Subject: Vertical storage lift for 6 m bars

Hello,

We are a steelwork and sheet-metal shop, and we fit out sawing and turning works. Their bar stock lies in floor racks, and people climb among the bundles to reach it. We want to build our own automatic vertical bar storage lift, about twelve a year.

Each store takes bars 6 m long. It must hold at least 20 lots of up to 3,000 kg and 14 lots of up to 1,500 kg, and fetch any one without moving another by hand. A lot should reach the operator within four minutes.

A typical site is a strip 3.8 m wide and 16.5 m long, with 7.5 m of height for the store. The hall's wall closes one long side and a gangway runs along the other. Bars can therefore come and go only at one end, where the hall crane handles them in bundles. The same crane has to put the store up: it lifts 2 t, and its hook reaches 8.5 m. The slab is cast to suit, so please tell us the load on each foot.

The supply is 400 V three-phase, fused at 32 A. The halls are dry, but full of mill scale and saw dust. Guarding has to meet ISO 13857, and nobody may be inside while anything moves.

We can spend about €90,000 on making one store, without erection. Our saw takes lengths up to 6 m, and our laser and press brake up to 4 m. Please design around that, because we won't buy machines for twelve stores a year.

Regards

The designer's answer:

**1. What has to be lifted**

Each lot gets its own tray. A heavy tray weighs about 253 kg, so full it is about 3,250 kg, or 32 kN. A full light one is about 1,730 kg, or 17 kN. With some 630 kg for the lift itself, the hoist raises 38 kN.

**2. Two stacks across one aisle**

- With trays at pitches of 340 and 228 mm, a single column of 20 + 14 lots is 20 × 340 + 14 × 228 = 9,992 mm high. That is over the 7.5 m allowed.
- Cantilever racks served by a fork truck fail on width: a 6 m bar can't be turned in 3.8 m.
- Two facing stacks halve the height. Three tray widths of 840 mm and two gaps of 60 mm fill the 2,640 mm between the posts.
- This gives 23 tall and 16 shallow places.

**3. Out at one end**

The lowest left place becomes a roller bed. It feeds trays lengthwise through the back fence to a second bed, where the crane loads them. The tray is set down at x = −775, not at the stack's −900. There it clears the lift chain by 19 mm; at −900 it would hit it.

**4. Carried, not dragged**

Dragging a full tray over its arms at a friction of 0.2 takes 6.4 kN and scrapes the paint. Instead, a wheeled carriage at each end puts a ledge under a lip on the tray. The lift rises until the tray is 16 mm above its arms, and two pins swing up into notches in the lip. Starting 3.4 t in one second needs 0.27 × 3,400 = 0.9 kN. One 1.1 kW gearmotor turns a line shaft to both carriage chains, so the ends stay together. It gives 3.4 kN rated and 5.5 kN peak.

The lip bears 54 mm beyond the track's edge and would tip the carriage. Keeper rollers under the track's other edge hold it down.

**5. Trays that stay flat**

A pan of 2 mm sheet between square-tube rails makes a beam 6.3 m long. A full tall tray sags about 13 mm. A shallow one sags 14 mm, with 4 mm walls in its upper rails. Of the 48 mm between shallow trays, 48 − 16 − 14 = 18 mm is left at mid-length on lifting. At the ends a 15 mm arm lies between them, which leaves 17 mm, before a loaded arm's tip sinks about 5 mm. Gussets keep bars off the walls, so a one-sided load stays within an estimated 190 mm of the middle.

**6. Arms, posts and bracing**

- The arms are S355 angle. With a load 190 mm toward the aisle, the tall arm sees 16 kN × 0.605 m = 9.7 kN m and the shallow one 8.5 × 0.605 = 5.14 kN m. An angle bends about its slanting main axes, so the bare angles would see about 265 and 290 N/mm². With the usual 1.5 against yield, S355 allows 355 / 1.5 = 237 N/mm².
- So a 10 mm strap is welded inside each arm's upright leg, over the half next to the post. That gives 9.7 kN m / 56,300 mm³ = 172 N/mm² and 5.14 kN m / 25,000 mm³ = 206 N/mm². The tray's end bears about 34 mm from the leg's middle, and this twist adds about 43 and 17 N/mm² of shear: √(172² + 3 × 43²) = 187 and √(206² + 3 × 17²) = 208 N/mm² in all. A load test has to confirm them. The straps lie beside the tray's end, so they take nothing off the 17 mm between trays.
- The posts are 180 mm square tube with 12 mm walls. 270 kN on 7,780 mm² gives 35 N/mm² in plain compression; bending from the arms comes on top and is still to be worked out.
- A post with its arms weighs about 1.2 t. A whole welded end frame would be about 2.5 t, too much for the crane, so the bracing is bolted.
- For sway along the store I take 1% of the loaded weight, 5.3 kN a side. The crossed 16 mm tie rods then carry about 6 kN.

**7. The hoist**

- Four screws 6 m long would strain the cost aim. Roller chains and stock gearmotors do the work.
- With a full tray run out to one side and its load 190 mm farther out, one chain carries about 17 kN. 20B-1 chain breaks at 95 kN, a factor of 5.6. 16B-1 at 60 kN would leave under 4.
- Each end has a 4 kW gearmotor of 2,000 N m. It needs 19 kN × 71.3 mm = 1,355 N m. The brake holds 60 × 80 = 4,800 N m.
- The cross shafts are 60 mm ground C45 bar without steps, which costs little machining. The full 1,355 N m gives about 41 N/mm² in torsion at a pin hole. The chain's pull also bends the shaft beside the gearbox. With the hole's notch, that has to be worked out for fatigue before any load test.

**8. Keeping the lift square**

The tray's lip hangs 108 mm inboard of the chains, so each end beam wants to roll with 16 × 0.108 = 1.7 kN m. Two 60 × 100 × 4 mm tubes join the beams. If one takes it all, it sees about 56 N/mm². The near guides hold the lift lengthwise and the far ones float.

**9. Finding the level, and cables**

Sensors on the beams read holes in a strip on each end frame, so chain stretch doesn't count. A taut wire marks the carriages' middle position. Cables to the lift hang in a loop from a mast at half height, and each carriage has an energy chain. The lift parks high enough for trays to roll out under the loop.

**10. Roller beds**

One drum motor drives the other five rollers of each bed by chain. At 2% rolling drag a full tray needs 0.64 kN; the drum gives 45 N m / 44.5 mm = 1.0 kN.

**Making, at twelve a year**

- *Sawn, then drilled or milled where needed:* posts, uprights, arms and their straps, braces, rails, lips. Posts are over 6 m, so a head length is welded on.
- *Laser-cut, some folded:* webs, carriage plates, tray ends, fence skirts, pans. Pans are made in halves for the 4 m brake.
- *Turned:* axles, hook shafts and wheels; the wheel treads are hardened and ground.
- *Materials:* S355 for posts, arms, lips and carriages; S235 for pans and bracing; C45 for drive shafts, wheels and chain parts; wear steel for the tracks.
- *Bought:* gearmotors, chains, sprockets, sealed bearings, rollers, buffers, load cells, sensors, mesh.

**Putting it up**

1. Stand and plumb the four welded posts; bolt on braces, tie rods and side beams.
2. Weld on level strips, wire brackets and cable mast, and make good the paint.
3. Fit the lower limit switches, then the return sprockets that cover their screws.
4. Set the roller beds. Lower the trays down the aisle and sideways onto their arms.
5. Lower the complete lift into its guides, on a lifting beam, and close them with the top stops.
6. Fit shafts, gearmotors and chains, and level the beams at the chain anchors.
7. Hang the last tray, wire up and close the fence.

In service, slotted plates take up chain wear, and the guide rollers sit in open slots so that they come out with the lift in place.

**Check against the brief**

| Target | Verdict |
|---|---|
| 20 heavy and 14 light lots, 6 m bars | Met: 23 and 16, each reached from the aisle; trays 6,344 mm inside |
| 3,000 and 1,500 kg | Met by calculation for chains, gearmotors and arms; arms and cross shafts to be tested under one-sided loads. Missed for the lips: a load 190 mm aside leaves 3 × (250 − 175) = 225 mm bearing, and 16,000 × 46 / (225 × 8² / 6) = 307 N/mm² is over 237; they must be thicker |
| Four minutes | To be tested: lift 11.5 m at 133 mm/s, 86 s; carriages and hooks 17 s; rollers 64 s; 167 s in all. Half the lift speed would take 253 s. Missed at worst if the last tray has to go back first: lift 15.2 m, 114 s; carriages and hooks 34 s; rollers 128 s; 276 s. Lift or rollers must then run faster, unless the buyer, still to be asked, counts from an empty station |
| 3.8 × 16.5 m, 7.5 m high | Met: 3.39 × 14.99 m, 6.66 m |
| Bars at one end only | Met: all pass the back fence's gate |
| Crane 2 t, hook 8.5 m | Met: heaviest unit about 1.2 t; the lift needs about 7.3 m, which leaves 1.2 m for the lifting beam and slings |
| Foot load | (93 + 16 t) × 9.81 / 4 = 267 kN on average; the right side's extra tray shifts 32 × 900 / 1,410 / 4 = 5 kN, so about 272 kN on each right foot and 262 kN on each left one |
| 400 V, 32 A | Met: motors draw about 19 A with lift and extractor together |
| Dust | Sealed bearings, IP55 hoist and extractor motors; to be tested |
| ISO 13857 | Missed at four gaps: beside the hall's wall, which the bell keeps off, 115 mm at the back fence and 100 mm at the front one; at the light curtain, 75 mm under its lowest beam and 42 mm over its highest. Each needs 850 mm, but the lift or its chain moves about 600 mm behind the back fence's gaps, and trays about 760 mm behind the front one; two strips and a longer curtain must close them. Elsewhere met: trays pass 310 mm away. The mesh's 20 mm slots need 120 mm. A long slot over 20 mm would need at least 850 mm, so a skirt under each panel leaves only 18 mm above the floor; the short openings of 28 × 35 mm beside the posts' feet need 200 mm. For a 1,730 mm fence 310 mm would be too close; over this one, 2,525 mm high, reach needs 100 mm at most |
| Nobody inside | Door lock, light curtain and stops cut the drives; to be tested. Missed for a fitter under the lift, until locking bolts hold it |
| Saw 6 m, laser and brake 4 m | Met: longest sawn piece 6,000 mm, longest folded one 3,172 mm |
| €90,000 | Not costed; stock sections, plain shafts, chains and catalogue drives serve it, but steel, bought parts and shop hours have yet to be summed |

**Also still open**

- The hoist has no mechanical catch. Nobody rides, the door opens only at standstill, and load cells report a slack chain. But a fitter in the aisle would stand under a lift held by chains and brakes alone, so the posts need locking bolts driven from outside the fence, and the door must stay locked until the lift rests on them. They have to be sized for the lift with a full tray, 38 kN. Still to be worked out are where the lift bears on them, how the door's lock senses them, and how the right ones are driven, since those posts stand at the hall's wall.
- A full tray crossing the bed clears the roller flanges by an estimated 12 mm, and by 3 mm with its load all on one side. This needs a load test; if the tray touches, the flanges must be lower.

**An unbolted lift**

The model that follows doesn't yet have the locking bolts, the thicker lips, or the fence's strips and longer curtain. These, and the sums still to be done for posts and cross shafts, hold up its release.

design.py (build123d, millimetres) builds the pieces and their assembly, and ends with product, the parts list, where each made piece names the folder of its shop programs. Part 1 of 5:

FILE: design.py
"""Twin-stack vertical store for 6 m bars. x runs across the aisle, y along the trays; the far end mirrors the near end."""
import math
from collections import namedtuple
from itertools import accumulate

from build123d import *


X, Y, Z = Vector(1, 0, 0), Vector(0, 1, 0), Vector(0, 0, 1)
SIDES = (-1, 1)  # left, right
ON_BASE = (Align.CENTER, Align.CENTER, Align.MIN)
LEAD_IN = 1
SLIDE_FIT = 0.02  # the play of a shaft that is pushed into a hub or bearing
RUNNING_FIT = 0.06
Section = namedtuple("Section", "type w h wall r", defaults=(0, 0, 0))
Drilled = namedtuple("Drilled", "at along d depth kind pitch", defaults=("clear", 0))  # kind: clear, tap, blind tap or ream
Chain = namedtuple("Chain", "pitch roller inner plate_t plate_h pin teeth tooth_w")

# ---- Posts
WIDTH, HEIGHT = 3000, 6610
LENGTH = 7000
POST, POST_HEAD = (Section("box", 180, 180, wall, 20) for wall in (12, 16))
POST_X, POST_Y = (WIDTH - POST.w) / 2, POST.h / 2
POST_FACE = POST_X - POST.w / 2  # toward the aisle
SOLE_L, SOLE_W, SOLE_T, SOLE_X = 580, 450, 20, 1230
FOOT_L, FOOT_W, FOOT_T, FOOT_X = 440, 310, 20, 1292
FOOT_Y, FOOT_TOP = 125, SOLE_T + FOOT_T
ANCHOR_GRID = (480, 380)
JACK_GRID = (260, 380)  # jack screws set a post plumb, and come out once it is grouted
SPLICE_Z = 5640  # the saw takes 6 m, so a head length is butt welded on
CAP_T = 10
UPRIGHT = Section("box", 100, 100, 8, 12)  # carries the arms behind the post, 20 clear of the lift
UPRIGHT_X, UPRIGHT_Y, UPRIGHT_Z, UPRIGHT_L = 1380, POST.h + UPRIGHT.h / 2, 300, 5950
GUIDE, WIDE_GUIDE = (Section("channel", w, 40, 8) for w in (80, 90))  # mast profile; the near pair holds the lift lengthwise, and its far end floats
GUIDE_Z, GUIDE_L = 290, 6000
STAND, STAND_L = Section("round", 60), 113  # its buffer meets the lift 15 below the range's end

# ---- Bracing
BRACE, BRACE_SPAN = Section("channel", 120, 50, 6), 2980
BRACE_PITCH = 1880
BRACE_Z = [290 + k * BRACE_PITCH for k in range(4)]
BRACE_BOLTS = [(-45, -25), (45, -25), (0, 25)]  # along and across the brace, about the post's middle
DIAGONAL_ANGLE = 28.4
BRACES = [(z, 0) for z in BRACE_Z] + [(z + BRACE_PITCH / 2, way * DIAGONAL_ANGLE) for z, way in zip(BRACE_Z, (-1, 1, -1))]
SIDE_BEAM, SILL = Section("channel", 140, 50, 6), Section("channel", 180, 50, 6)
SIDE_BEAM_X, SIDE_BEAM_Y = 1485, 190
SIDE_BEAM_L = LENGTH / 2 - SIDE_BEAM_Y  # two halves, butt welded
SILL_Z, SIDE_BEAM_Z = 1005, (3325, 6135)
FIN_L, FIN_H, FIN_T, FIN_BOLTS = 150, 100, 12, (240, 300)
LUG_L, LUG_H, LUG_T, LUG_X, LUG_Y = 70, 50, 15, 1363, 325
CROSS_Z = [(1030, 3290), (3410, 6185)]  # lug heights of the lower and the upper cross of tie rods
ROD_D, SHORT_ROD_L = 16, 740
EYE_W, EYE_T, EYE_L, EYE_SEAT = 44, 8, 95, 40
BUCKLE_L, BUCKLE_D, BUCKLE_NUT, BUCKLE_STUB, BUCKLE_SPAN = 170, 28, 27, 200, 460  # DIN 1480 M16 with welding stubs
STRIP, STRIP_X, STRIP_Z = Section("box", 60, 30, 3, 6), 350, (60, 3300, 6630)  # in two lengths
MARK_D = 8  # a hole in the strip's inner wall wherever the lift stops; the level sensor sees 27 deeper there
WIRE_BRACKET, WIRE_BRACKET_X = Section("angle", 35, 35, 6), -5
WIRE_X, WIRE_Y, WIRE_D, WIRE_Z = -22, 22, 4, (100, 6320)
BRACKET_END = 20

# ---- Cable ways
CABLE_BEND = 4  # diameters
DUCT, DUCT_Y, DUCT_Z = Section("box", 25, 50, 2, 4), 120, (200, 6100)
DUCT_X, GRIP_L, GRIP_SQUEEZE, DUCT_LANES = (WIDTH + DUCT.w) / 2, 30, 0.6, [(10, 14), (-10, 8)]  # offset and diameter of the motor's and the encoder's cable
LANES, LANE_H, CLEAT = [(21, 12), (7, 8), (-7, 10), (-21, 7)], 9, (60, 20, 30)  # the cables that travel with the lift: motor, encoder, lift board, bus
MAST_CLEATS, BEAM_CLEAT_X, SIDE_CLEATS, TOP_CLEATS = (600, 2000, 3380), -975, (4500, 5600, 6650), (450, 2200, 3950, 4450, 6550)
MAST, MAST_X, MAST_Z = Section("channel", 80, 30, 6), -270, (60, 3400)
LOOP_X, LOOP_Z = -1045, 2000  # the loop hangs between the mast and the far beam
LOOP_CLEAT_Y, LOOP_BRACKET_W, LOOP_BRACKET_T = 80, 30, 8
EARTH_AT = (1050, 320)
TROUGH, TROUGH_X, TROUGH_Y, TROUGH_Z = Section("angle", 30, 30, 5), (-1170, -170), 229, 3827  # under a carriage's energy chain, over its whole stroke
TROUGH_BRACKET, TROUGH_BRACKET_X = Section("rect", 8, 30), (-950, -300)
ENERGY_W, ENERGY_H, ENERGY_R, ENERGY_X, ENERGY_Y, ENERGY_BEND_X = 24, 25, 75, -200, 247, -680  # the energy chain, its two ends, and the centre of its bend
ENERGY_Z = [TROUGH_Z + TROUGH.wall + ENERGY_H / 2 + rise for rise in (0, 2 * ENERGY_R)]
ENERGY_END_L, ENERGY_END_T, ENERGY_SCREWS, TOW_TAB = 40, 3, (-8, 8), Section("rect", 25, 8)
RISER = (-85, 227, 4207)  # a carriage's lead rises behind the track to the hook motor's plug
IO_BLOCK, IO_X, IO_Z, IO_SCREWS, IO_SOCKETS, IO_PLUG = (190, 30, 22), 420, 3842, (-86, 86), [22 * k for k in range(-3, 4)], 16
GROMMETS, GROMMET_D, GROMMET_BORE = [(-1175, 3960), (550, IO_Z), (1175, 3960)], 25, 18  # the corners' leads run inside the beam

# ---- Stacks and trays
STACK_X = 900
TALL_ARM, SHALLOW_ARM = Section("angle", 90, 130, 12), Section("angle", 150, 75, 15)
ARM_L, ARM_X, ARM_Y = 960, 950, POST.h + UPRIGHT.h
TALL_STRAP, SHALLOW_STRAP = Section("rect", 10, 100), Section("rect", 10, 45)  # thicken the arms' upright legs next to the post
STRAP_L, STRAP_DROP = 480, 5  # the drop leaves room for a weld along the top
STRAP_X = ARM_X + (ARM_L - STRAP_L) / 2
ARM_STOP, ARM_STOP_H, ARM_STOP_X, ARM_STOP_Y = Section("rect", 10, 40), 30, 1335, 335  # keeps a tray from being pushed off the back
TALL_PITCH, SHALLOW_PITCH = 340, 228
TALL_LEVELS = {side: [530 + k * TALL_PITCH for k in range(side < 0, 12)] for side in SIDES}  # arm tops; the roller bed has the lowest left place
SHALLOW_LEVELS = [4550 + k * SHALLOW_PITCH for k in range(8)]
TALL_SEAT, SHALLOW_SEAT = TALL_ARM.h - TALL_ARM.wall, SHALLOW_ARM.h - SHALLOW_ARM.wall  # from an arm's top down to its ledge
OPEN_LEVEL = TALL_LEVELS[1][10]  # its tray hangs on the lift
TRAY_W, TRAY_L, TALL_H, SHALLOW_H = 840, 6360, 290, 180
TRAY_RAIL, HEAVY_RAIL = (Section("box", 35, 35, wall, 2 * wall) for wall in (2, 4))  # rails and ribs
SHEET_T, TRAY_END_T = 2, 8
TALL_PAN, SHALLOW_PAN = (Section("channel", TRAY_W - 2 * TRAY_RAIL.w, h, SHEET_T, 2 * SHEET_T) for h in (TALL_H, SHALLOW_H))  # floor and walls are folded from one sheet
VENT_D = 12  # in a tray's end, at each rail
BEARER, BEARER_L = Section("box", 60, 40, 4, 8), TALL_PAN.w - 2 * SHEET_T  # the bars lie on these, clear of the floor
GUSSET_LEG, GUSSET_T, GUSSET_SNIPE = 120, 8, 8  # on two bearers of a tray; they keep bars off the walls, so that a one-sided load stays over the lips
HALF_L = TRAY_L / 2 - TRAY_END_T  # laser and brake take 4 m, so two pans are butt welded
RAIL_L = 6000  # the rails run through the middle, and are pieced out at the far end
RAIL_END_L = 2 * HALF_L - RAIL_L
TALL_RIBS, SHALLOW_RIBS = [900 * (k + 0.5) for k in range(3)], [700 * (k + 0.5) for k in range(4)]  # from the middle to each end
LIP, LIP_L = Section("angle", 50, 50, 8), 500
NOTCH_W, NOTCH_DEPTH, NOTCH_FLARE = 28, 30, (5, 12)  # for the catch pins, with a mouth that clears their arc
TALL_KG, SHALLOW_KG = 3000, 1500  # rated loads
PICK_UP, BED_PICK_UP, SINK = 16, 48, 22  # by the level sensors, a tray travels so far above its arms and above the rollers, and the empty ledges pass so far under its lips
LEDGE_Z = 4139  # so high that the hooks stay under the cross shaft at the top level
CARRIED_Z = LEDGE_Z + LIP.h - TALL_H
TO_ARMS = OPEN_LEVEL - TALL_SEAT - CARRIED_Z

# ---- Lift drive
LIFT_RANGE = (-3652, 2095)  # at its lower end the empty ledges pass under the lips of a shallow tray on the rollers
OVERTRAVEL, PARK = 15, -1800  # to the buffers; where the lift waits, its cable loop 400 above a rolling tray
SHAFT_Y, SHAFT_Z = 95, 6480
LIFT_CHAIN = Chain(31.75, 19.05, 19.56, 4, 26.4, 10.19, 14, 18)  # ISO 606 20B-1
RETURN_Z = SHAFT_Z - 199 * LIFT_CHAIN.pitch
SPROCKET_L, SPROCKET_HUB = 80, 100
SHAFT_D, SHAFT_PIN = 60, 16  # ground bar in three lengths, with no step or weld; sprockets and couplings are cross pinned
COUPLING_X, COUPLING_L = (-600, 290), 140
UCF_W, UCF_L, UCF_BOLTS, UCF_FLANGE, UCF_H, UCF_RING = 140, 250, (-101, 101), 23, 68.7, 76  # UCFL212
GEARBOX_X, GEARBOX_W, GEARBOX_BASE, GEARBOX_FOOT, HOLLOW_D = 1420, 200, 140, 18, 75
SHRINK_D, SHRINK_L = 138, 28  # the shrink disc on the hollow shaft
GEARBOX_SHIM = 2  # picked to line the gearbox up with the shaft
GEARBOX_BOLTS = [(x, y) for x in (-85, 85) for y in (-90, 150)]
MOTOR_Y, MOTOR_RISE, MOTOR_L, BRAKE_L = 170, 15, 290, 150  # IEC 112 B5
HEAD_PLATE_L, HEAD_PLATE_W, HEAD_PLATE_T, HEAD_PLATE_Y = 300, 200, 20, 30
RIGHT_POST_TOP = SHAFT_Z - GEARBOX_BASE - GEARBOX_SHIM - HEAD_PLATE_T
TAKE_UP_W, TAKE_UP_H, TAKE_UP_T, TAKE_UP_SLOTS, TAKE_UP_TRAVEL = 70, 174, 12, (-52, 52), 34
TAKE_UP_BOLTS = [z - 15 for z in TAKE_UP_SLOTS]  # with a new chain; the plate sinks by a pitch before two links come out
IDLER_BORE, IDLER_RING, IDLER_W, IDLER_END = 20, 29, 18, 5
CLIP_20 = (19, 1.2, 1.3, 26)  # DIN 471: groove, thickness, groove width, outside
AXLE_BAR, AXLE_SPIGOT = 28, 20
BELL_REACH, BELL_Y, BELL_Z, BELL_D, BELL_BOLTS = 110, 40, 6250, 130, (50, 90)

# ---- Lift
TRACK, TRACK_L, TRACK_Y, TRACK_Z = Section("rect", 100, 20), 2410, 170, 4010
WEB_T, WEB_Y = 8, (147, 186)  # the chain runs between the two webs
WEB_FACE = [y + side * WEB_T / 2 for y, side in zip(WEB_Y, SIDES)]
BEAM_Y, BEAM_Z, BEAM_HALF = sum(WEB_Y) / 2, 3815, 1260
SOFFIT_W, SOFFIT_T, SOFFIT_R = 60, 6, 14
HAUNCH_X, HAUNCH_TOP, HAUNCH_RUN, HAUNCH_H = 1112, 90, 55, 50  # the buffer enters here
END_PLATE_Y, END_PLATE_Z, END_PLATE_T = (55, 250), (3905, 4190), 15  # the beam's ends stay above the return sprockets
GUIDE_ROLLER_Z, GUIDE_ROLLER_D, GUIDE_PLAY = (3970, 4155), 62.5, 1
GUIDE_STUD, GUIDE_SHIM = 45, 3  # the shims are picked to suit the posts as they stand
CAM, CAM_L, CAM_RAMP = Section("rect", 8, 20), END_PLATE_Z[1] - END_PLATE_Z[0], 30  # works a hoist's final limits 10 past each end of the range
SWITCH_Y, SWITCH_BODY, SWITCH_ROLLER, SWITCH_BOLTS = 157, (60, 30, 30), (52, 34), (-11, 11)
SWITCH_Z = [z + end + side * (SWITCH_ROLLER[0] + 2) for z, end, side in zip(END_PLATE_Z, LIFT_RANGE, SIDES)]
PARK_SWITCH_Z = sum(END_PLATE_Z) / 2 + PARK
ANCHOR, ANCHOR_L, ANCHOR_WAIST, ANCHOR_LINK = Section("rect", 60, 35), 100, (29, 27.5), 124  # a crosshead, pinned into the chain in place of an inner link; its waist fills the ISO 606 20B-1 connecting links
ANCHOR_BOLT_D, ANCHOR_BOLT_L, ANCHOR_BOLTS, THIN_NUT = 16, 160, (-34, 34), 8  # a corner hangs on two, which level it by half a pitch each way
ANCHOR_BLOCK, ANCHOR_BLOCK_L, CHEEK, CHEEK_Z = Section("rect", 55, 30), 37, Section("rect", 55, 12), (TRACK_Z - TRACK.h, 4130)  # the bolts' tapped blocks, and a gusset
CELL_D, CELL_H = 35, 20  # a ring load cell under one bolt's head weighs half the corner's load; the back nut preloads it by 0.3 kN
CHAIN_X = BEAM_HALF - ANCHOR_BLOCK.w / 2
BUFFER_D, BUFFER_H, BUFFER_STUD = 40, 40, 15
END_STOP_Y, END_STOP_Z = 93, 4062
STOP_LUG, STOP_LUG_L, STOP_LUG_Z = Section("rect", 40, 30), 42, 3930  # meets the buffer of a top stop
TOP_STOP, TOP_STOP_L, TOP_STOP_BOLTS = Section("rect", 45, 40), 100, (40, 80)
TOP_STOP_Z = STOP_LUG_Z + STOP_LUG.h / 2 + LIFT_RANGE[1] + OVERTRAVEL + BUFFER_H
MEMBER, MEMBER_X, MEMBER_BASE = Section("box", 60, 100, 4, 8), 250, 3711  # the two long members
MEMBER_Z = MEMBER_BASE + MEMBER.h / 2
HANGER, HANGER_L, HANGER_BOLTS, MEMBER_END_T = Section("rect", 60, 45), BEAM_Z - MEMBER_BASE, (-24, 24), 20
MEMBER_SHIM = 5  # picked to bring the far rollers to the middle of their guides
MEMBER_Y = BEAM_Y + HANGER.h / 2 + MEMBER_SHIM + MEMBER_END_T
MEMBER_L = LENGTH / 2 - MEMBER_Y
BETWEEN_MEMBERS, OVER_MEMBERS = 2 * MEMBER_X - MEMBER.w, 2 * MEMBER_X + MEMBER.w
CROSS_TIE, CROSS_TIE_Y = Section("rect", 60, 20), 300

# ---- Extractor drive
PULL_CHAIN, PULL_Y = Chain(19.05, 12.07, 11.68, 1.8, 16.1, 5.72, 15, 11), 218  # ISO 606 12B-1
UCP_H, UCP_BOLTS, UCP_FOOT, UCP_RING = 42.9, 121, 17, 42  # UCP206
LINE_Z = MEMBER_BASE + UCP_H
PULL_WHEELS = [(0, LINE_Z, 1), (92, 3862, -1), (1011, 3915, 1), (-1011, 3915, 1), (-92, 3862, -1)]  # x, z, sense; the first one drives
PULL_HUB, PULL_SPROCKET_L, PULL_PIN_AT = 60, 40, 21
TENSIONER_X, TENSIONER_Z = PULL_WHEELS[2][:2]
TENSIONER_L, TENSIONER_H, TENSIONER_T, TENSIONER_SLOTS, TENSIONER_TRAVEL = 210, 60, 8, (160, 30), 20
LINE_SHAFT, LINE_SHAFT_Y, OUTPUT_HALF, LINE_COUPLING_L = Section("round", 30), 208, 150, 83
LINE_SHAFT_L = LENGTH / 2 - OUTPUT_HALF - LINE_SHAFT_Y
DRIVE_W, DRIVE_MOTOR, DRIVE_BOLTS = 110, (125, 30), [(-45, 0), (60, -25), (60, 55), (165, 30)]
MOTOR_PLATE_H, MOTOR_PLATE_T = 140, 10
SHELF_Y, SHELF_W, SHELF_T, SHELF_Z = 4200, 220, 8, MEMBER_BASE
BOX_X, BOX_L, BOX_W, BOX_H, BOX_WALL, BOX_LUG, BOX_BOSS = -114, 170, 150, 60, 4, 94, 12
GLAND_Z, GLANDS = 30, [(-32, -1), (-32, 1), (21, 1)]  # x and wall
BOARD_L, BOARD_W, BOARD_T, BOARD_HOLES, TERMINAL_Y = 130, 80, 1.6, (120, 70), 30

# ---- Carriage
CARRIAGE_HALF, CREST_HALF = 317, 250
FRONT_PLATE_Y, FRONT_PLATE_T, FRONT_PLATE_Z = 99, 12, (3995, 4170, 4195)
BACK_PLATE_Y, BACK_PLATE_T, BACK_PLATE_Z = 242.5, 15, (3922, 4015, 4195)
FRONT_FACE, BACK_FACE = FRONT_PLATE_Y - FRONT_PLATE_T / 2, BACK_PLATE_Y + BACK_PLATE_T / 2
CARRIAGE_GAP = BACK_FACE - BACK_PLATE_T - FRONT_FACE - FRONT_PLATE_T
BRIDGE, BRIDGE_Z = Section("box", 100, 80, 8, 12), 4090
LEDGE, LEDGE_L, LEDGE_SLOT_W, LEDGE_SLOT_DEPTH, LEDGE_SLOT_SHIFT = Section("rect", 50, 45), LIP_L, 30, 34, 4
LEDGE_X = -6  # it carries the tooth outside a lip's left notch, wherever the catch pins let the tray stand
GROOVE_W, GROOVE_DEPTH, GROOVE_LEAD_IN = 20, 10, 4  # takes a tray's lip with 6 of play each way; the ledge passes 20 from the tray's end
WHEEL_X, WHEEL_D, WHEEL_FLANGE_D, WHEEL_L, TREAD_W, TREAD_R, WHEEL_BORE = 245, 80, 96, 124, 102, 1, 45
WHEEL_Z = TRACK_Z + WHEEL_D / 2
BEARING_BORE, BEARING_RING, BEARING_RACE, BEARING_D, BEARING_W = 25, 34, (45, 16), 52, 23  # BS2-2205-2RS
BEARING_SEAT = BEARING_D - 0.04  # P7, since the outer ring turns
AXLE_L = BACK_FACE - FRONT_FACE
WHEEL_PLAY = 1  # what the shims leave between the welded plates
BLOCK_W, BLOCK_Z, BLOCK_T, BLOCK_BOLTS, BLOCK_BOLT_Z = 80, (3885, 4035), 20, (-20, 20), 4015
KEEPER_D, KEEPER_W, KEEPER_STUD, SLEEVE, SLEEVE_L = 47, 24, 41, Section("round", 40), 21  # NUKR 47 under the track's edge, its shank in a 20 H7 bore
KEEPER_Z = TRACK_Z - TRACK.h - KEEPER_D / 2 - 0.2  # set with a feeler gauge, in the play of the block's bolts
DOG_L, DOG_T, DOG_BOLTS, DOG_BOLT_Z, DOG_PACKER_L, DOG_PACKER_T, DOG_PACKER_H = 112, 10, (-30, 30), 3936, 90, 12, 28
GUARD_BOLT_Z = 3974  # two bolts above the chain keep it in the dog
SENSOR_W, SENSOR_H, SENSOR_T, SENSOR_LENS, SENSOR_BOLTS = 40, 36, 16, 12, (-11, 11)
LEVEL_SENSOR_Z, CENTRE_SENSOR_Z, PLACE_SENSOR_Z = 3850, 4014, 4105  # they look at the level strip, the centre wire, and the end of a stored tray

# ---- Hooks
HOOK_X, HOOK_Z, HOOK_Y, HOOK_T, HOOK_SWING = 165, LEDGE_Z + 16, 83.5, 15, 30
HOOK_WING, HOOK_TOE, HOOK_TOP, HORN_W, HORN_LEAN = (-24, 40), 20, 155, 80, 30
HOOK_SHAFT_D, HOOK_SHAFT_L, HOOK_PIN_AT = 20, 172, 38
CATCH_D, CATCH_L, CATCH_REACH = 16, 220, 58
CATCH_X = [side * HOOK_X - CATCH_REACH for side in SIDES]
BUSH_D, BUSH_L, BUSH_FLANGE_D, BUSH_FLANGE_T, BUSH_PRESS = 23, 10, 30, 1.5, 0.05  # ISO 3547
HUB_D, HUB_L, HOOK_OUTPUT_L = 32, 17, 86
HOOK_MOTOR_AT, HOOK_MOTOR_BOLTS = (60, 80), [(-15, TRACK_Y), (15, TRACK_Y)]
LINK_AT = (75, -70)  # the pin of the stirrup, by which the driven hook turns the other
HOOK_SENSOR_AT, HOOK_SENSOR_L = (HOOK_X + LINK_AT[0], 4112), 45  # sees the second hook's tail only when both are shut
STIRRUP_ROD, STIRRUP_ROD_L, STIRRUP_EYE, CROSSPIECE = Section("rect", 25, 15), 400, 15, Section("rect", 30, 15)
CROSSPIECE_L, CROSSPIECE_Z = 2 * HOOK_X - STIRRUP_ROD.w, 3725
PRONG_L = 50  # the stirrup's prongs end short of the hangers that they pass
HOOK_FACE = HOOK_Y - HOOK_T / 2
SHOULDER_D, SHOULDER_L = 10, 16  # ISO 7379

# ---- Roller bed under the left stack, and its mirror image outside the fence, where bars are loaded
BED_Z, BED_X = 380, -865  # so low that the lowest right tray, sagging under its load, clears the flanges
DELIVERY_X = -775  # a tray set down here rolls out past the far lift chain
BEDS_SPAN, GATE_ROLLER_Y = 14900, 7350  # the beds mirror about half this span; an idle roller stands between them
BED_BUFFER_H, BED_BUFFER_GAP, BED_BUFFER_X, BED_BUFFER_Z = 12, 8, (-1050, -390), BED_Z + 20  # they catch a tray that overruns; one on the ledges passes clear of them
BED_RAIL, BED_RAIL_L, BED_RAIL_Z = Section("angle", 80, 120, 8), 6000, BED_Z - 115
BED_START = (LENGTH - TRAY_L) / 2 - BED_BUFFER_GAP - BED_BUFFER_H
BED_Y = BED_START + BED_RAIL_L / 2
BED_MIDDLES = (BED_Y, BEDS_SPAN - BED_Y)
BED_CHAIN = Chain(12.7, 8.51, 7.75, 1.6, 11.8, 4.45, 16, 7)  # ISO 606 08B-1
ROLLER_D, ROLLER_L, ROLLER_PITCH, ROLLER_ROWS, ROLLER_NECK, SPINDLE_D = 89, 1070, 90 * BED_CHAIN.pitch, (-510, -485), 48, 25
ROLLER_FLANGE_D, ROLLER_FLANGE_T, ROLLER_GAUGE = 115, 10, TRAY_W + 10  # cones that centre a tray set down up to 15 aside
ROLLER_Y = [BED_Y + ROLLER_PITCH * (k - 2.5) for k in range(6)]
ROLLER_Z, BED_HALF = BED_Z - ROLLER_D / 2, ROLLER_L / 2 + BED_RAIL.wall
BED_STOP_T, BED_STOP_BAR, BED_STOP_PAD = 20, (BED_Z - 45, BED_Z), (90, BED_Z - 70, BED_Z + 40)  # the bar's lower and upper edge; a buffer pad's width and edges
BED_SENSOR_X, BED_SENSOR_Y = -380, (324, 510)  # under a tray's edge: arrived, and slow down
COVER, COVER_L, COVER_LAP, COVER_BOLTS, COVER_BOLT_Z = Section("channel", 82, 114, 2, 4), 2990, 35, (300, 1400, 2500), BED_Z - 10  # over the chains, from the bed's middle to each end
COVER_X, COVER_TOP, COVER_END = BED_X - BED_HALF - COVER.wall + COVER.w / 2, BED_RAIL_Z + BED_RAIL.h + COVER.r + COVER.wall, (60, 100)
SLEEPER_L, SLEEPER_ANCHORS = 1080, (-300, 300)
SLEEPER_Y = [BED_Y + 1800 * (k - 1.5) for k in range(4)]
LEG, LEG_X, LEG_L = Section("box", 60, 60, 4, 8), 503, BED_RAIL_Z - BRACE.wall
BASE_BOX_X, BASE_BOX, BASE_BOX_LUG = 1005, (120, 240, 110), 145

# ---- Fence
FENCE_POST, FENCE_H = Section("box", 40, 40, 2, 4), 2525  # so high that nobody reaches over it to a tray
FENCE_FOOT, FENCE_FOOT_T, FENCE_ANCHORS = (140, 60), 12, (-50, 50)
FENCE_X, FENCE_Y, WIDE_BAY, NARROW_BAY = -1640, -300, 1065, 350
PANEL_TUBE, PANEL_Z, MID_RAIL_Z, STILE_AT = Section("box", 20, 20, 1.5, 3), (35, 2515), (885, 1675), 38  # the stiles end just above the anchors of the corner posts
RAIL_Z = (PANEL_Z[0] + PANEL_TUBE.h / 2, *MID_RAIL_Z, PANEL_Z[1] - PANEL_TUBE.h / 2)
SKIRT_Z = (18, 44)  # a strip on the lowest rail's outside, which closes the gap above the floor to under 20
MESH_WIRE, MESH_PITCH = 2, (22, 100)  # slots of 20, for 120 of safety distance to ISO 13857
CLAMP_Z, CLAMP_H, CLAMP_T = (230, 850, 1650, 2400), 25, 3
SIGN_L, SIGN_H, SIGN_T, SIGN_Z, SIGN_BOLTS = 690, 200, 2, 1370, (660, 147)  # its upper washers rest on a level wire
STOP_Z, STATION_W, STATION_DEPTH, CONTROL_H = 1350, 68, 53, 170
FRONT_POSTS = [Vector(FENCE_X + k * WIDE_BAY, FENCE_Y) for k in (3, 2, 1, 0)]
SIDE_POSTS = [Vector(FENCE_X, FENCE_Y + NARROW_BAY + k * WIDE_BAY) for k in range(8)]
BACK_POSTS = [SIDE_POSTS[-1] + X * x for x in accumulate((NARROW_BAY, WIDE_BAY, WIDE_BAY, NARROW_BAY, NARROW_BAY))]
FENCE_RUN = [FRONT_POSTS[0] + Y * NARROW_BAY, *FRONT_POSTS, *SIDE_POSTS, *BACK_POSTS]  # the hall's wall closes the right side

# ---- Gate for the trays and service door, both in the back fence
GATE, DOOR, GATE_Y = BACK_POSTS[0:2], BACK_POSTS[1:3], BACK_POSTS[0].Y
TUNNEL, TUNNEL_L, TUNNEL_Y, TUNNEL_TOP, WINDOW_SILL = Section("channel", TRAY_W + 56, 330, 3, 3), 880, GATE_Y + 100, BED_Z + 350, BED_Z - 20
CURTAIN, CURTAIN_Z, CURTAIN_SCREWS, CURTAIN_SLOT = (20, 300, 26), BED_Z + 180, (-140, 140), (250, 12)
MUTING_Y, MUTING_Z, HEIGHT_Y, OVER_RIM = (-410, -160, 160, 410), BED_Z + 90, (-60, 60), 5
GATE_EYES = sorted([(y, MUTING_Z) for y in MUTING_Y] + [(y, BED_Z + h + OVER_RIM) for y, h in zip(HEIGHT_Y, (SHALLOW_H, TALL_H))])  # from the tunnel's middle, and height
HINGE_Z, HINGE_AT, DOOR_SWING = (400, 2200), (24, 32), 90  # the pin, along the door and outward from the post
LOCK, LOCK_Z = (38, 40, 180), 1100

COARSE = {4: 0.7, 5: 0.8, 6: 1, 8: 1.25, 10: 1.5, 12: 1.75, 14: 2, 16: 2, 20: 2.5}  # ISO 261 pitches
HEXAGONS = {5: (8, 3.5, 4.7), 6: (10, 4, 5.2), 8: (13, 5.3, 6.8), 10: (16, 6.4, 8.4), 12: (18, 7.5, 10.8), 14: (21, 8.8, 12.8), 16: (24, 10, 14.8), 20: (30, 12.5, 18)}  # across flats, head, nut
FLANGE_HEADS = {8: (13, 8.1, 18, 1.2), 12: (16, 11.5, 26.6, 1.8)}  # DIN 6921: across flats, head, flange, its edge


# ======== Shared features
def at(point, z=Z, x=None):
    """The place at point whose z and x point those ways."""
    return Plane(point, x_dir=x, z_dir=z).location


def slope(angle):
    """The way that rises by angle across the end frame."""
    return X.rotate(Axis.Y, -angle)


def grid(size):
    return [(i * size[0] / 2, j * size[1] / 2) for i in SIDES for j in SIDES]


def profile(s):
    """The section of a stock bar."""
    with BuildSketch() as section:
        if s.type == "box":
            RectangleRounded(s.w, s.h, s.r)
            RectangleRounded(s.w - 2 * s.wall, s.h - 2 * s.wall, s.r - s.wall, mode=Mode.SUBTRACT)
        elif s.type == "channel":
            Rectangle(s.w, s.h, align=(Align.CENTER, Align.MIN))
            with Locations((0, s.wall)):
                Rectangle(s.w - 2 * s.wall, s.h, align=(Align.CENTER, Align.MIN), mode=Mode.SUBTRACT)
        elif s.type == "angle":
            Rectangle(s.w, s.wall, align=Align.MIN)
            Rectangle(s.wall, s.h, align=Align.MIN)
        elif s.type == "rect":
            Rectangle(s.w, s.h)
        else:
            Circle(s.w / 2)
            if s.type == "tube":
                Circle(s.w / 2 - s.wall, mode=Mode.SUBTRACT)
    return section.sketch


def drum(start, way, d, length, mode=Mode.ADD):
    with Locations(at(start, way)):
        Cylinder(d / 2, length, align=ON_BASE, mode=mode)


def drill(holes):
    for hole in holes:
        drum(hole.at, hole.along, hole.d, hole.depth, Mode.SUBTRACT)


def through(points, d, thickness, kind="clear", pitch=0):
    """Drilled holes in a plate that lies about z = 0."""
    return [Drilled((x, y, thickness / 2), -Z, d, thickness, kind, pitch) for x, y in points]


def bar(section, start, end, holes=()):
    """A sawn and drilled length of stock along z."""
    with BuildPart() as part:
        extrude(Pos(0, 0, start) * profile(section), amount=end - start)
        drill(holes)
    return part.part


def plate(length, width, thickness, corner, holes=(), centre=(0, 0)):
    """A rectangular plate about z = 0."""
    with BuildPart() as part:
        with BuildSketch():
            with Locations(centre):
                RectangleRounded(length, width, corner) if corner else Rectangle(length, width)
        extrude(amount=thickness / 2, both=True)
        drill(holes)
    return part.part


def stepped(steps):
    """Radius and z along a shaft of (diameter, length) steps, with a lead-in at each end and on each step."""
    points, z = [], 0
    for (before, _), (d, length), (after, _) in zip([(0, 0), *steps], steps, [*steps[1:], (0, 0)]):
        points += [(d / 2 - LEAD_IN, z), (d / 2, z + LEAD_IN)] if d > before else [(d / 2, z)]
        z += length
        points += [(d / 2, z - LEAD_IN), (d / 2 - LEAD_IN, z)] if d > after else [(d / 2, z)]
    return points


def shaft(steps, groove=None, holes=()):
    """A round shaft along z, with a circlip groove (z, clip)."""
    outline = stepped(steps)
    with BuildPart() as part:
        with BuildSketch(Plane.XZ):
            Polygon((0, 0), *outline, (0, outline[-1][1]), align=None)
            if groove:
                z, (root, _, width, _) = groove
                with Locations((root / 2, z)):
                    Rectangle(root, width, align=Align.MIN, mode=Mode.SUBTRACT)
        revolve(axis=Axis.Z)
        drill(holes)
    return part.part


def folded(s, length, openings=(), holes=()):
    """A sheet folded to a U along y, its walls toward +z; openings has a sketch (height, y) for each wall."""
    with BuildPart() as part:
        with BuildSketch(Plane.XZ) as section:
            add(profile(s))
            fillet(section.vertices().group_by(Axis.Y)[1], s.r)
            fillet(section.vertices().group_by(Axis.Y)[0], s.r + s.wall)
        extrude(amount=length / 2, both=True)
        for side, sketch in zip(SIDES, openings):
            extrude(at((side * s.w / 2, 0, 0), -X, Z) * sketch, amount=s.wall, both=True, mode=Mode.SUBTRACT)
        drill(holes)
    return part.part


def ring(outside, bore, start, end, holes=()):
    return bar(Section("tube", outside, 0, (outside - bore) / 2), start, end, holes)


def finned(start, way, d, length):
    """The ribbed stator housing of a motor."""
    with BuildSketch(mode=Mode.PRIVATE) as section:
        Circle(0.44 * d)
        with PolarLocations(0.45 * d, 24):
            Rectangle(0.1 * d, 4)
    extrude(at(start, way) * section.sketch, amount=length)


# ======== Chains and sprockets
def pitch_radius(chain):
    return chain.pitch / 2 / math.sin(math.pi / chain.teeth)


def chain_run(chain, wheels):
    """The pins of a loop round like wheels (u, v, sense), and for each wheel the way to one of its tooth gaps."""
    r, centres, spans = pitch_radius(chain), [Vector(u, v) for u, v, _ in wheels], []
    for k, (_, _, sense) in enumerate(wheels):
        line, before = centres[k] - centres[k - 1], wheels[k - 1][2]
        out = line.normalized().rotate(Axis.Z, -90 + math.degrees(math.asin((before - sense) * r / line.length)))
        spans.append((centres[k - 1] + out * before * r, centres[k] + out * sense * r))
    legs = []
    for k, (start, end) in enumerate(spans):
        on, off, sense = end - centres[k], spans[(k + 1) % len(spans)][0] - centres[k], wheels[k][2]
        wrap = sense * math.degrees(math.atan2(on.cross(off).Z, on.dot(off))) % 360
        legs.append((start, end, centres[k], sense, (end - start).length / chain.pitch, wrap / 360 * chain.teeth))
    total = sum(leg[4] + leg[5] for leg in legs)
    step, s, pins, gaps = total / (2 * round(total / 2)), 1e-6, [], []
    for start, end, centre, sense, straight, wrapped in legs:
        while s < straight + wrapped:
            pins.append(start + (end - start) * (s / straight) if s < straight else centre + (end - centre).rotate(Axis.Z, sense * (s - straight) * 360 / chain.teeth))
            s += step
        gaps.append((pins[-1] - centre).normalized())
        s -= straight + wrapped
    return pins, gaps


LIFT_PINS, _ = chain_run(LIFT_CHAIN, [(SHAFT_Y, SHAFT_Z, 1), (SHAFT_Y, RETURN_Z, 1)])
LIFT_PINS = LIFT_PINS[ANCHOR_LINK:] + LIFT_PINS[:ANCHOR_LINK]  # from the anchor's upper pin round both sprockets to its lower one
ANCHOR_Y, ANCHOR_Z, _ = (LIFT_PINS[0] + LIFT_PINS[-1]) / 2
PULL_PINS, PULL_GAPS = chain_run(PULL_CHAIN, PULL_WHEELS)
BED_PINS, _ = chain_run(BED_CHAIN, [(0, 0, 1), (ROLLER_PITCH, 0, 1)])


def roller_chain(chain, pins, closed=True):
    """An open chain ends in two connecting links."""
    joints, outer_at = [(side * chain.pitch / 2, 0) for side in SIDES], chain.inner / 2 + 1.5 * chain.plate_t + 0.2
    with BuildPart() as inner:
        with BuildSketch(*[Plane.XY.offset(side * (chain.inner + chain.plate_t) / 2) for side in SIDES]):
            SlotCenterToCenter(chain.pitch, chain.plate_h)
        extrude(amount=chain.plate_t / 2, both=True)
        with Locations(*joints):
            Cylinder(chain.roller / 2, chain.inner)
            Cylinder(chain.pin / 2 + 0.15, 4 * outer_at, mode=Mode.SUBTRACT)
    with BuildPart() as outer:
        with BuildSketch(*[Plane.XY.offset(side * outer_at) for side in SIDES]):
            SlotCenterToCenter(chain.pitch, 0.85 * chain.plate_h)
        extrude(amount=chain.plate_t / 2, both=True)
        with Locations(*joints):
            Cylinder(chain.pin / 2, 2 * outer_at)
    links, following = [outer.part.solid(), inner.part.solid()], pins[1:] + pins[:1] if closed else pins[1:]
    return Part(Compound([links[(k + closed) % 2].moved(at((p + q) / 2, Z, q - p)) for k, (p, q) in enumerate(zip(pins, following))]).wrapped)


def sprocket(chain, bore, hub=0, length=0, holes=()):
    """Teeth about z = 0 with a gap toward +x, the hub toward +z."""
    r, seat = pitch_radius(chain), chain.roller / 2 + 0.1
    with BuildPart() as part:
        with BuildSketch():
            Circle(r + 0.22 * chain.pitch)
            with PolarLocations(r, chain.teeth):
                Circle(seat, mode=Mode.SUBTRACT)
                Polygon((-0.4 * seat, -0.9 * seat), (seat, -1.55 * seat), (seat, 1.55 * seat), (-0.4 * seat, 0.9 * seat), align=None, mode=Mode.SUBTRACT)
        extrude(amount=chain.tooth_w / 2, both=True)
        if hub:
            drum((0, 0, -chain.tooth_w / 2), Z, hub, length)
        Hole(bore / 2)
        drill(holes)
    return part.part


def make_lift_chain():
    return roller_chain(LIFT_CHAIN, LIFT_PINS, closed=False)


def make_extractor_chain():
    return roller_chain(PULL_CHAIN, PULL_PINS)


def make_bed_chain():
    return roller_chain(BED_CHAIN, BED_PINS)


def make_lift_sprocket():
    return sprocket(LIFT_CHAIN, SHAFT_D + SLIDE_FIT, SPROCKET_HUB, SPROCKET_L, [Drilled((0, -SPROCKET_HUB / 2, SPROCKET_L / 2), Y, SHAFT_PIN, SPROCKET_HUB)])


def make_return_sprocket():
    return sprocket(LIFT_CHAIN, IDLER_RING + 0.1)


def make_extractor_sprocket():
    return sprocket(PULL_CHAIN, LINE_SHAFT.w + SLIDE_FIT, PULL_HUB, PULL_SPROCKET_L, holes=[Drilled((-PULL_HUB / 2, 0, PULL_PIN_AT), X, 8, PULL_HUB)])


def make_idler_sprocket():
    return sprocket(PULL_CHAIN, IDLER_RING + 0.1)


def make_idler_ring():
    return ring(IDLER_RING, IDLER_BORE, -IDLER_W / 2, IDLER_W / 2)


# ======== Frame
BRACE_BOLT_AT = [Z * z + slope(a) * (side * POST_X / slope(a).X + along) + slope(a + 90) * across for z, a in BRACES for side in SIDES for along, across in BRACE_BOLTS]
SOLE_HOLES = through([(BASE_BOX_X - SOLE_X, side * BASE_BOX_LUG) for side in SIDES] + [(EARTH_AT[0] - SOLE_X, EARTH_AT[1] - FOOT_Y)], 8, SOLE_T, "tap")
SOLE_HOLES += through(grid(JACK_GRID), 16, SOLE_T, "tap")
UPRIGHT_HOLES = [Drilled((-UPRIGHT.w / 2, 0, TOP_STOP_Z + z - UPRIGHT_Z), X, 10, UPRIGHT.wall, "tap") for z in TOP_STOP_BOLTS]
TOP_STOP_HOLES = [Drilled((-TOP_STOP.w / 2, 0, z), X, 11, TOP_STOP.w) for z in TOP_STOP_BOLTS] + [Drilled((0, 0, 0), Z, 8, 24, "blind tap")]
HEAD_PLATE_HOLES = through(GEARBOX_BOLTS, 12, HEAD_PLATE_T, "tap")
STAND_HOLES = [Drilled((0, 0, STAND_L), -Z, 12, 40, "blind tap")]
FIN_HOLES = through([(y - POST.h, 0) for y in FIN_BOLTS], 12, FIN_T, "tap")
LUG_HOLES = through([(LUG_Y - ARM_Y, 0)], 12, LUG_T, "tap")
SIDE_BEAM_HOLES = [Drilled((0, 0, y - SIDE_BEAM_Y), Y, 13, SIDE_BEAM.wall) for y in FIN_BOLTS]


def post_length(side, far, head):
    """Start, end and tapped holes of a post or its head length, about the post's axis."""
    start, end = (SPLICE_Z, HEIGHT - CAP_T if side < 0 else RIGHT_POST_TOP) if head else (FOOT_TOP, SPLICE_Z)
    spots = [(p, Y, 12) for p in BRACE_BOLT_AT if p.X * side > 0]
    spots += [(Vector(side * POST_FACE, SHAFT_Y, RETURN_Z + dz), X * side, 12) for dz in TAKE_UP_BOLTS]
    if side < 0:
        spots += [(Vector(-POST_FACE, SHAFT_Y, SHAFT_Z + dz), -X, 20) for dz in UCF_BOLTS]
        spots += [(Vector(-POST_FACE, SWITCH_Y, z + dz), -X, 5) for z in SWITCH_Z + ([PARK_SWITCH_Z] if far else []) for dz in SWITCH_BOLTS]
    if side > 0 and not far:
        spots += [(Vector(WIDTH / 2, BELL_Y + dy, BELL_Z), -X, 8) for dy in BELL_BOLTS]
    way = -1 if far else 1
    return start, end, [Drilled((p.X - side * POST_X, way * (p.Y - POST_Y), p.Z), Vector(v.X, way * v.Y), d, (POST_HEAD if head else POST).wall, "tap") for p, v, d in spots if start < p.Z < end]


def make_near_left_post():
    return bar(POST, *post_length(-1, False, False))


def make_near_right_post():
    return bar(POST, *post_length(1, False, False))


def make_far_left_post():
    return bar(POST, *post_length(-1, True, False))


def make_far_right_post():
    return bar(POST, *post_length(1, True, False))


def make_near_left_post_head():
    return bar(POST_HEAD, *post_length(-1, False, True))


def make_near_right_post_head():
    return bar(POST_HEAD, *post_length(1, False, True))


def make_far_left_post_head():
    return bar(POST_HEAD, *post_length(-1, True, True))


def make_far_right_post_head():
    return bar(POST_HEAD, *post_length(1, True, True))


def make_sole_plate():
    return plate(SOLE_L, SOLE_W, SOLE_T, 10, SOLE_HOLES + through(grid(ANCHOR_GRID), 22, SOLE_T))


def make_foot_plate():
    return plate(FOOT_L, FOOT_W, FOOT_T, 10)


def make_post_cap():
    return plate(POST.w, POST.h, CAP_T, POST.r, through([(0, 0)], 10, CAP_T))  # the hole vents the post


def make_head_plate():
    return plate(HEAD_PLATE_W, HEAD_PLATE_L, HEAD_PLATE_T, 10, HEAD_PLATE_HOLES, (0, HEAD_PLATE_Y))


def make_rack_upright():
    return bar(UPRIGHT, 0, UPRIGHT_L, UPRIGHT_HOLES)


def make_guide_channel():
    return bar(GUIDE, 0, GUIDE_L)


def make_wide_guide_channel():
    return bar(WIDE_GUIDE, 0, GUIDE_L)


def make_top_stop():
    return bar(TOP_STOP, 0, TOP_STOP_L, TOP_STOP_HOLES)


def make_buffer_stand():
    return bar(STAND, 0, STAND_L, STAND_HOLES)


def make_tall_arm():
    return bar(TALL_ARM, -ARM_L / 2, ARM_L / 2)


def make_shallow_arm():
    return bar(SHALLOW_ARM, -ARM_L / 2, ARM_L / 2)


def make_tall_strap():
    return bar(TALL_STRAP, -STRAP_L / 2, STRAP_L / 2)


def make_shallow_strap():
    return bar(SHALLOW_STRAP, -STRAP_L / 2, STRAP_L / 2)


def make_arm_stop():
    return bar(ARM_STOP, 0, ARM_STOP_H)


def brace_length(angle):
    """Start, end and bolt holes of a brace that rises by angle."""
    stretch = 1 / slope(angle).X
    holes = [Drilled((across, 0, side * POST_X * stretch + along), Y, 13, BRACE.wall) for side in SIDES for along, across in BRACE_BOLTS]
    return -BRACE_SPAN / 2 * stretch, BRACE_SPAN / 2 * stretch, holes


def diagonal(angle):
    start, end, holes = brace_length(angle)
    with BuildPart() as part:
        extrude(profile(BRACE), amount=end + BRACE.w, both=True)
        for z, keep in ((start, Keep.TOP), (end, Keep.BOTTOM)):  # both mitres stand plumb
            split(bisect_by=Plane((0, 0, z), z_dir=slope(angle + 90)), keep=keep)
        drill(holes)
    return part.part


def make_horizontal():
    return bar(BRACE, *brace_length(0))


def make_rising_diagonal():
    return diagonal(DIAGONAL_ANGLE)


def make_falling_diagonal():
    return diagonal(-DIAGONAL_ANGLE)


def make_side_beam():
    return bar(SIDE_BEAM, 0, SIDE_BEAM_L, SIDE_BEAM_HOLES)


def make_sill_beam():
    return bar(SILL, 0, SIDE_BEAM_L, SIDE_BEAM_HOLES)


def make_fin_plate():
    return plate(FIN_L, FIN_H, FIN_T, 0, FIN_HOLES, (FIN_L / 2, 0))


def make_rod_lug():
    return plate(LUG_L, LUG_H, LUG_T, 0, LUG_HOLES, (LUG_L / 2, 0))


def make_rod_eye():
    with BuildPart() as part:
        with BuildSketch():
            Circle(EYE_W / 2)
            Rectangle(EYE_L, EYE_W, align=(Align.MIN, Align.CENTER))
            with Locations((EYE_SEAT, 0)):
                Rectangle(EYE_L, ROD_D, align=(Align.MIN, Align.CENTER), mode=Mode.SUBTRACT)
        extrude(amount=EYE_T / 2, both=True)
        Hole(13 / 2)
    return part.part


def long_rod_length(low, high):
    return int(math.hypot(LENGTH - 2 * LUG_Y, high - low)) - 2 * EYE_SEAT - SHORT_ROD_L - BUCKLE_SPAN


LOWER_ROD_L, UPPER_ROD_L = (long_rod_length(*heights) for heights in CROSS_Z)


def make_lower_tie_rod():
    return shaft([(ROD_D, LOWER_ROD_L)])


def make_upper_tie_rod():
    return shaft([(ROD_D, UPPER_ROD_L)])


def make_short_tie_rod():
    return shaft([(ROD_D, SHORT_ROD_L)])


def make_turnbuckle():
    """The body with a right-hand and a left-hand stub and their lock nuts, as set."""
    with BuildPart() as part:
        with BuildSketch(Plane.YZ):
            RectangleRounded(BUCKLE_D + 14, BUCKLE_L, 12)
            RectangleRounded(ROD_D + 6, BUCKLE_L - 2 * BUCKLE_NUT, 2, mode=Mode.SUBTRACT)
        extrude(amount=BUCKLE_D / 2, both=True)
        for side in SIDES:
            with BuildSketch(Plane((0, 0, side * BUCKLE_L / 2), Y, Z * side)):
                RegularPolygon(HEXAGONS[ROD_D][0] / 2, 6, major_radius=False)
            extrude(amount=ROD_D / 2)
            drum((0, 0, side * BUCKLE_SPAN / 2), Z * -side, ROD_D, BUCKLE_STUB)
    return part.part


def strip_length(k):
    """Start, end and holes of the lower (0) or upper (1) length of a level strip."""
    start, end = STRIP_Z[k:k + 2]
    rims = [(z - TALL_SEAT + TALL_H, PICK_UP) for z in TALL_LEVELS[1]] + [(z - SHALLOW_SEAT + SHALLOW_H, PICK_UP) for z in SHALLOW_LEVELS]
    rims += [(BED_Z + h, BED_PICK_UP) for h in (TALL_H, SHALLOW_H)]
    marks = sorted({rim - LIP.h + step + LEVEL_SENSOR_Z - LEDGE_Z for rim, raised in rims for step in (-SINK, raised)})
    return start, end, [Drilled((0, STRIP.h / 2, z), -Y, MARK_D, STRIP.wall) for z in marks if start < z < end]


def make_lower_level_strip():
    return bar(STRIP, *strip_length(0))


def make_upper_level_strip():
    return bar(STRIP, *strip_length(1))


def bracket_length(top):
    """Start, end and eye of a bracket of the centre wire."""
    brace, eye = (BRACE_Z[-1], WIRE_Z[1]) if top else (BRACE_Z[0], WIRE_Z[0])
    return min(brace, eye) - BRACKET_END, max(brace, eye) + BRACKET_END, [Drilled((0, WIRE_Y, eye), X, 6, WIRE_BRACKET.wall)]


def make_top_wire_bracket():
    return bar(WIRE_BRACKET, *bracket_length(True))


def make_bottom_wire_bracket():
    return bar(WIRE_BRACKET, *bracket_length(False))


def make_cable_duct():
    return bar(DUCT, *DUCT_Z)


def make_cable_mast():
    return bar(MAST, *MAST_Z)


def make_duct_grip():
    """A split rubber block that grips both cables in a duct's mouth."""
    with BuildPart() as part:
        with BuildSketch():
            RectangleRounded(DUCT.w - 2 * DUCT.wall, DUCT.h - 2 * DUCT.wall, DUCT.r - DUCT.wall)
            offset(amount=GRIP_SQUEEZE)
            for lane, d in DUCT_LANES:
                with Locations((0, lane)):
                    Circle(d / 2, mode=Mode.SUBTRACT)
        extrude(amount=GRIP_L / 2, both=True)
    return part.part


def make_cable_cleat():
    """Weld plate, insert and cover as one block on y = 0."""
    with BuildPart() as part:
        Box(*CLEAT, align=(Align.CENTER, Align.MIN, Align.CENTER))
        for lane, d in LANES:
            with Locations((lane, LANE_H)):
                Hole(d / 2)
    return part.part


# ======== Trays
TRAY_RAIL_X = (TRAY_W - TRAY_RAIL.w) / 2
BEARER_Z = SHEET_T + TALL_PAN.r + BEARER.h / 2


def tray_end(height):
    vents = [(x, height / 2 + z) for x, z in grid((2 * TRAY_RAIL_X, height - TRAY_RAIL.h))]
    return plate(TRAY_W, height, TRAY_END_T, 3, through(vents, VENT_D, TRAY_END_T), (0, height / 2))


def rib_length(height):
    """Start and end of a rib between the two rails."""
    return TRAY_RAIL.h, height - TRAY_RAIL.h


def make_tall_pan():
    return folded(TALL_PAN, HALF_L)


def make_shallow_pan():
    return folded(SHALLOW_PAN, HALF_L)


def make_tray_rail():
    return bar(TRAY_RAIL, 0, RAIL_L)


def make_tray_rail_end():
    return bar(TRAY_RAIL, 0, RAIL_END_L)


def make_heavy_rail():
    return bar(HEAVY_RAIL, 0, RAIL_L)


def make_heavy_rail_end():
    return bar(HEAVY_RAIL, 0, RAIL_END_L)


def make_tray_bearer():
    return bar(BEARER, -BEARER_L / 2, BEARER_L / 2)

def make_tray_gusset():
    """Its square corner, at the origin, is cut back to clear the weld between bearer and wall."""
    with BuildPart() as part:
        with BuildSketch():
            Polygon((GUSSET_SNIPE, 0), (GUSSET_LEG, 0), (0, GUSSET_LEG), (0, GUSSET_SNIPE), align=None)
        extrude(amount=GUSSET_T / 2, both=True)
    return part.part


def make_tall_rib():
    return bar(TRAY_RAIL, *rib_length(TALL_H))


def make_shallow_rib():
    return bar(TRAY_RAIL, *rib_length(SHALLOW_H))


def make_tall_tray_end():
    return tray_end(TALL_H)


def make_shallow_tray_end():
    return tray_end(SHALLOW_H)


def lip_notches(far):
    return [x if far else -x for x in CATCH_X]


def tray_lip(far):
    """An angle whose outer leg hangs into the groove of a carriage's ledge."""
    half, (wider, deep) = NOTCH_W / 2, NOTCH_FLARE
    with BuildPart() as part:
        extrude(profile(LIP), amount=LIP_L / 2, both=True)
        with BuildSketch(Plane.YZ):
            with Locations(*[(LIP.h, z) for z in lip_notches(far)]):
                SlotOverall(2 * NOTCH_DEPTH, NOTCH_W)
                Polygon((-deep, -half), (0, -half - wider), (0, half + wider), (-deep, half), align=None)
        extrude(amount=LIP.wall, mode=Mode.SUBTRACT)
    return part.part


def make_near_tray_lip():
    return tray_lip(False)


def make_far_tray_lip():
    return tray_lip(True)


# ======== Lift drive
SHAFT_ENDS = (4 - POST_FACE, *[x + side for x in COUPLING_X for side in SIDES], GEARBOX_X + GEARBOX_W / 2 + SHRINK_L)
SHAFT_PIN_X = sorted([side * (CHAIN_X - SPROCKET_L / 2) for side in SIDES] + [x + side * COUPLING_L / 4 for x in COUPLING_X for side in SIDES])
IDLER_SEAT = (IDLER_BORE - SLIDE_FIT, IDLER_W + IDLER_END)
RETURN_AXLE = [(AXLE_SPIGOT - 0.3, TAKE_UP_T), (AXLE_BAR, POST_FACE - TAKE_UP_T - CHAIN_X - IDLER_W / 2), IDLER_SEAT]
RETURN_GROOVE = (POST_FACE - CHAIN_X + IDLER_W / 2, CLIP_20)
IDLER_AXLE = [(AXLE_SPIGOT - 0.3, WEB_T), (AXLE_BAR, PULL_Y - IDLER_W / 2 - WEB_FACE[1]), IDLER_SEAT]
IDLER_GROOVE = (PULL_Y + IDLER_W / 2 - WEB_Y[1] + WEB_T / 2, CLIP_20)


def shaft_length(k):
    """Length and pin holes of the left (0), middle (1) or right (2) bar of a cross shaft."""
    start, end = SHAFT_ENDS[2 * k:2 * k + 2]
    return end - start, [Drilled((0, SHAFT_D / 2, x - start), -Y, SHAFT_PIN, SHAFT_D, "ream") for x in SHAFT_PIN_X if start < x < end]


def shaft_bar(k):
    length, holes = shaft_length(k)
    return shaft([(SHAFT_D, length)], holes=holes)


def make_left_shaft_bar():
    return shaft_bar(0)


def make_middle_shaft_bar():
    return shaft_bar(1)


def make_right_shaft_bar():
    return shaft_bar(2)


def make_return_axle():
    return shaft(RETURN_AXLE, RETURN_GROOVE)


def make_idler_axle():
    return shaft(IDLER_AXLE, IDLER_GROOVE)


def make_take_up_plate():
    with BuildPart() as part:
        with BuildSketch():
            RectangleRounded(TAKE_UP_W, TAKE_UP_H, 8)
            with Locations(*[(0, z) for z in TAKE_UP_SLOTS]):
                SlotCenterToCenter(TAKE_UP_TRAVEL, 13, rotation=90, mode=Mode.SUBTRACT)
        extrude(amount=TAKE_UP_T / 2, both=True)
        Hole(AXLE_SPIGOT / 2)
    return part.part


def make_tensioner_plate():
    with BuildPart() as part:
        with BuildSketch():
            RectangleRounded(TENSIONER_L, TENSIONER_H, 8)
            with GridLocations(*TENSIONER_SLOTS, 2, 2):
                SlotCenterToCenter(TENSIONER_TRAVEL, 9, mode=Mode.SUBTRACT)
        extrude(amount=TENSIONER_T / 2, both=True)
        Hole(AXLE_BAR / 2 + 0.15)
    return part.part


def make_circlip(clip):
    root, thickness, _, outside = clip
    with BuildPart() as part:
        with BuildSketch():
            Circle(outside / 2)
            Circle(root / 2, mode=Mode.SUBTRACT)
            Rectangle(outside, 4, align=(Align.MIN, Align.CENTER), mode=Mode.SUBTRACT)
        extrude(amount=thickness)
    return part.part


def make_coupling(bore, length, pin=0):
    """A slit sleeve that four screws draw shut."""
    with BuildPart() as part:
        Cylinder(0.85 * bore, length)
        chamfer(part.edges().filter_by(GeomType.CIRCLE), 2)
        Hole(bore / 2)
        Box(bore, 2, length, align=(Align.MIN, Align.CENTER, Align.CENTER), mode=Mode.SUBTRACT)
        if pin:
            drill([Drilled((0, -bore, side * length / 4), Y, pin, 2 * bore) for side in SIDES])
        for k in range(4):
            seat = (0.66 * bore, 0.2 * bore, 0.23 * length * (k - 1.5))
            drum(seat, Y, 0.28 * bore, bore, Mode.SUBTRACT)
            drum(seat, Y, 0.25 * bore, 0.2 * bore)
            drum(seat, -Y, 0.18 * bore, 0.4 * bore)
    return part.part


def make_flange_bearing():
    with BuildPart() as part:
        with BuildSketch():
            SlotOverall(UCF_L, UCF_L - 2 * UCF_BOLTS[1], rotation=90)
            Ellipse(UCF_W / 2, UCF_BOLTS[1])
        extrude(amount=UCF_FLANGE)
        Cone(68, 62, 48, align=ON_BASE)
        Hole(UCF_RING / 2 + 0.05)
        with Locations(*[(0, y) for y in UCF_BOLTS]):
            Hole(23 / 2)
    return part.part


def make_flange_bearing_ring():
    return ring(UCF_RING, SHAFT_D + SLIDE_FIT, 3.6, UCF_H, [Drilled((0, 0, UCF_H - 8), Y, 10, UCF_RING)])


def make_lift_gearbox():
    """About its output along x; the motor is toward +y."""
    with BuildPart() as part:
        with BuildSketch(Plane.YZ) as side:
            Polygon((-115, -GEARBOX_BASE), (MOTOR_Y, -GEARBOX_BASE), (MOTOR_Y, 165), (-115, 165), align=None)
            fillet(side.vertices().group_by(Axis.Y)[-1], 45)
        extrude(amount=70, both=True)
        with Locations((0, HEAD_PLATE_Y, -GEARBOX_BASE)):
            Box(GEARBOX_W, 280, GEARBOX_FOOT, align=ON_BASE)
        drum((2 - GEARBOX_W / 2, 0, 0), X, 140, GEARBOX_W - 4)  # bearing bosses
        drum((-80, 75, 95), X, 80, 160)  # caps of the bevel shaft
        with Locations((0, 0, -GEARBOX_BASE)):
            Box(GEARBOX_W - 16, 16, GEARBOX_BASE, align=ON_BASE)  # ribs
        with Locations((0, -115, 10)):
            Box(110, 12, 180)  # inspection cover
        drum((0, 20, 165), Z, 22, 14)  # breather
        drum((-GEARBOX_W, 0, 0), X, HOLLOW_D + 0.2, 2 * GEARBOX_W, Mode.SUBTRACT)
        drill([Drilled((x, y, -GEARBOX_BASE), Z, 14, GEARBOX_FOOT) for x, y in GEARBOX_BOLTS])
    return part.part


def make_lift_gearbox_output():
    """The hollow shaft, and on its outer end the shrink disc whose screws squeeze it."""
    with BuildPart() as part:
        Cylinder(HOLLOW_D / 2, GEARBOX_W)
        drum((0, 0, GEARBOX_W / 2), Z, SHRINK_D, SHRINK_L)
        with BuildSketch(Plane.XY.offset(GEARBOX_W / 2 + SHRINK_L)):
            with PolarLocations(50, 7):
                RegularPolygon(HEXAGONS[8][0] / 2, 6, major_radius=False)
        extrude(amount=HEXAGONS[8][1])
        Hole(SHAFT_D / 2)
    return part.part


def make_lift_motor():
    with BuildPart() as part:
        drum((0, 0, 0), Y, 250, 16)
        finned((0, 16, 0), Y, 220, MOTOR_L - 16)
        with Locations((0, MOTOR_L / 2, 85)):
            Box(120, 120, 75, align=ON_BASE)  # terminal box
        drum((0, MOTOR_L / 2, 138), Y, 30, 85)  # its gland
    return part.part


def make_lift_brake():
    with BuildPart() as part:
        drum((0, MOTOR_L, 0), Y, 216, BRAKE_L)
        fillet(part.edges().sort_by(Axis.Y)[-1], 25)
    return part.part


def make_lift_encoder():
    with BuildPart() as part:
        drum((0, MOTOR_L + BRAKE_L, 0), Y, 58, 50)
        drum((0, MOTOR_L + BRAKE_L, 0), Y, 16, 70)  # M12 plug
    return part.part
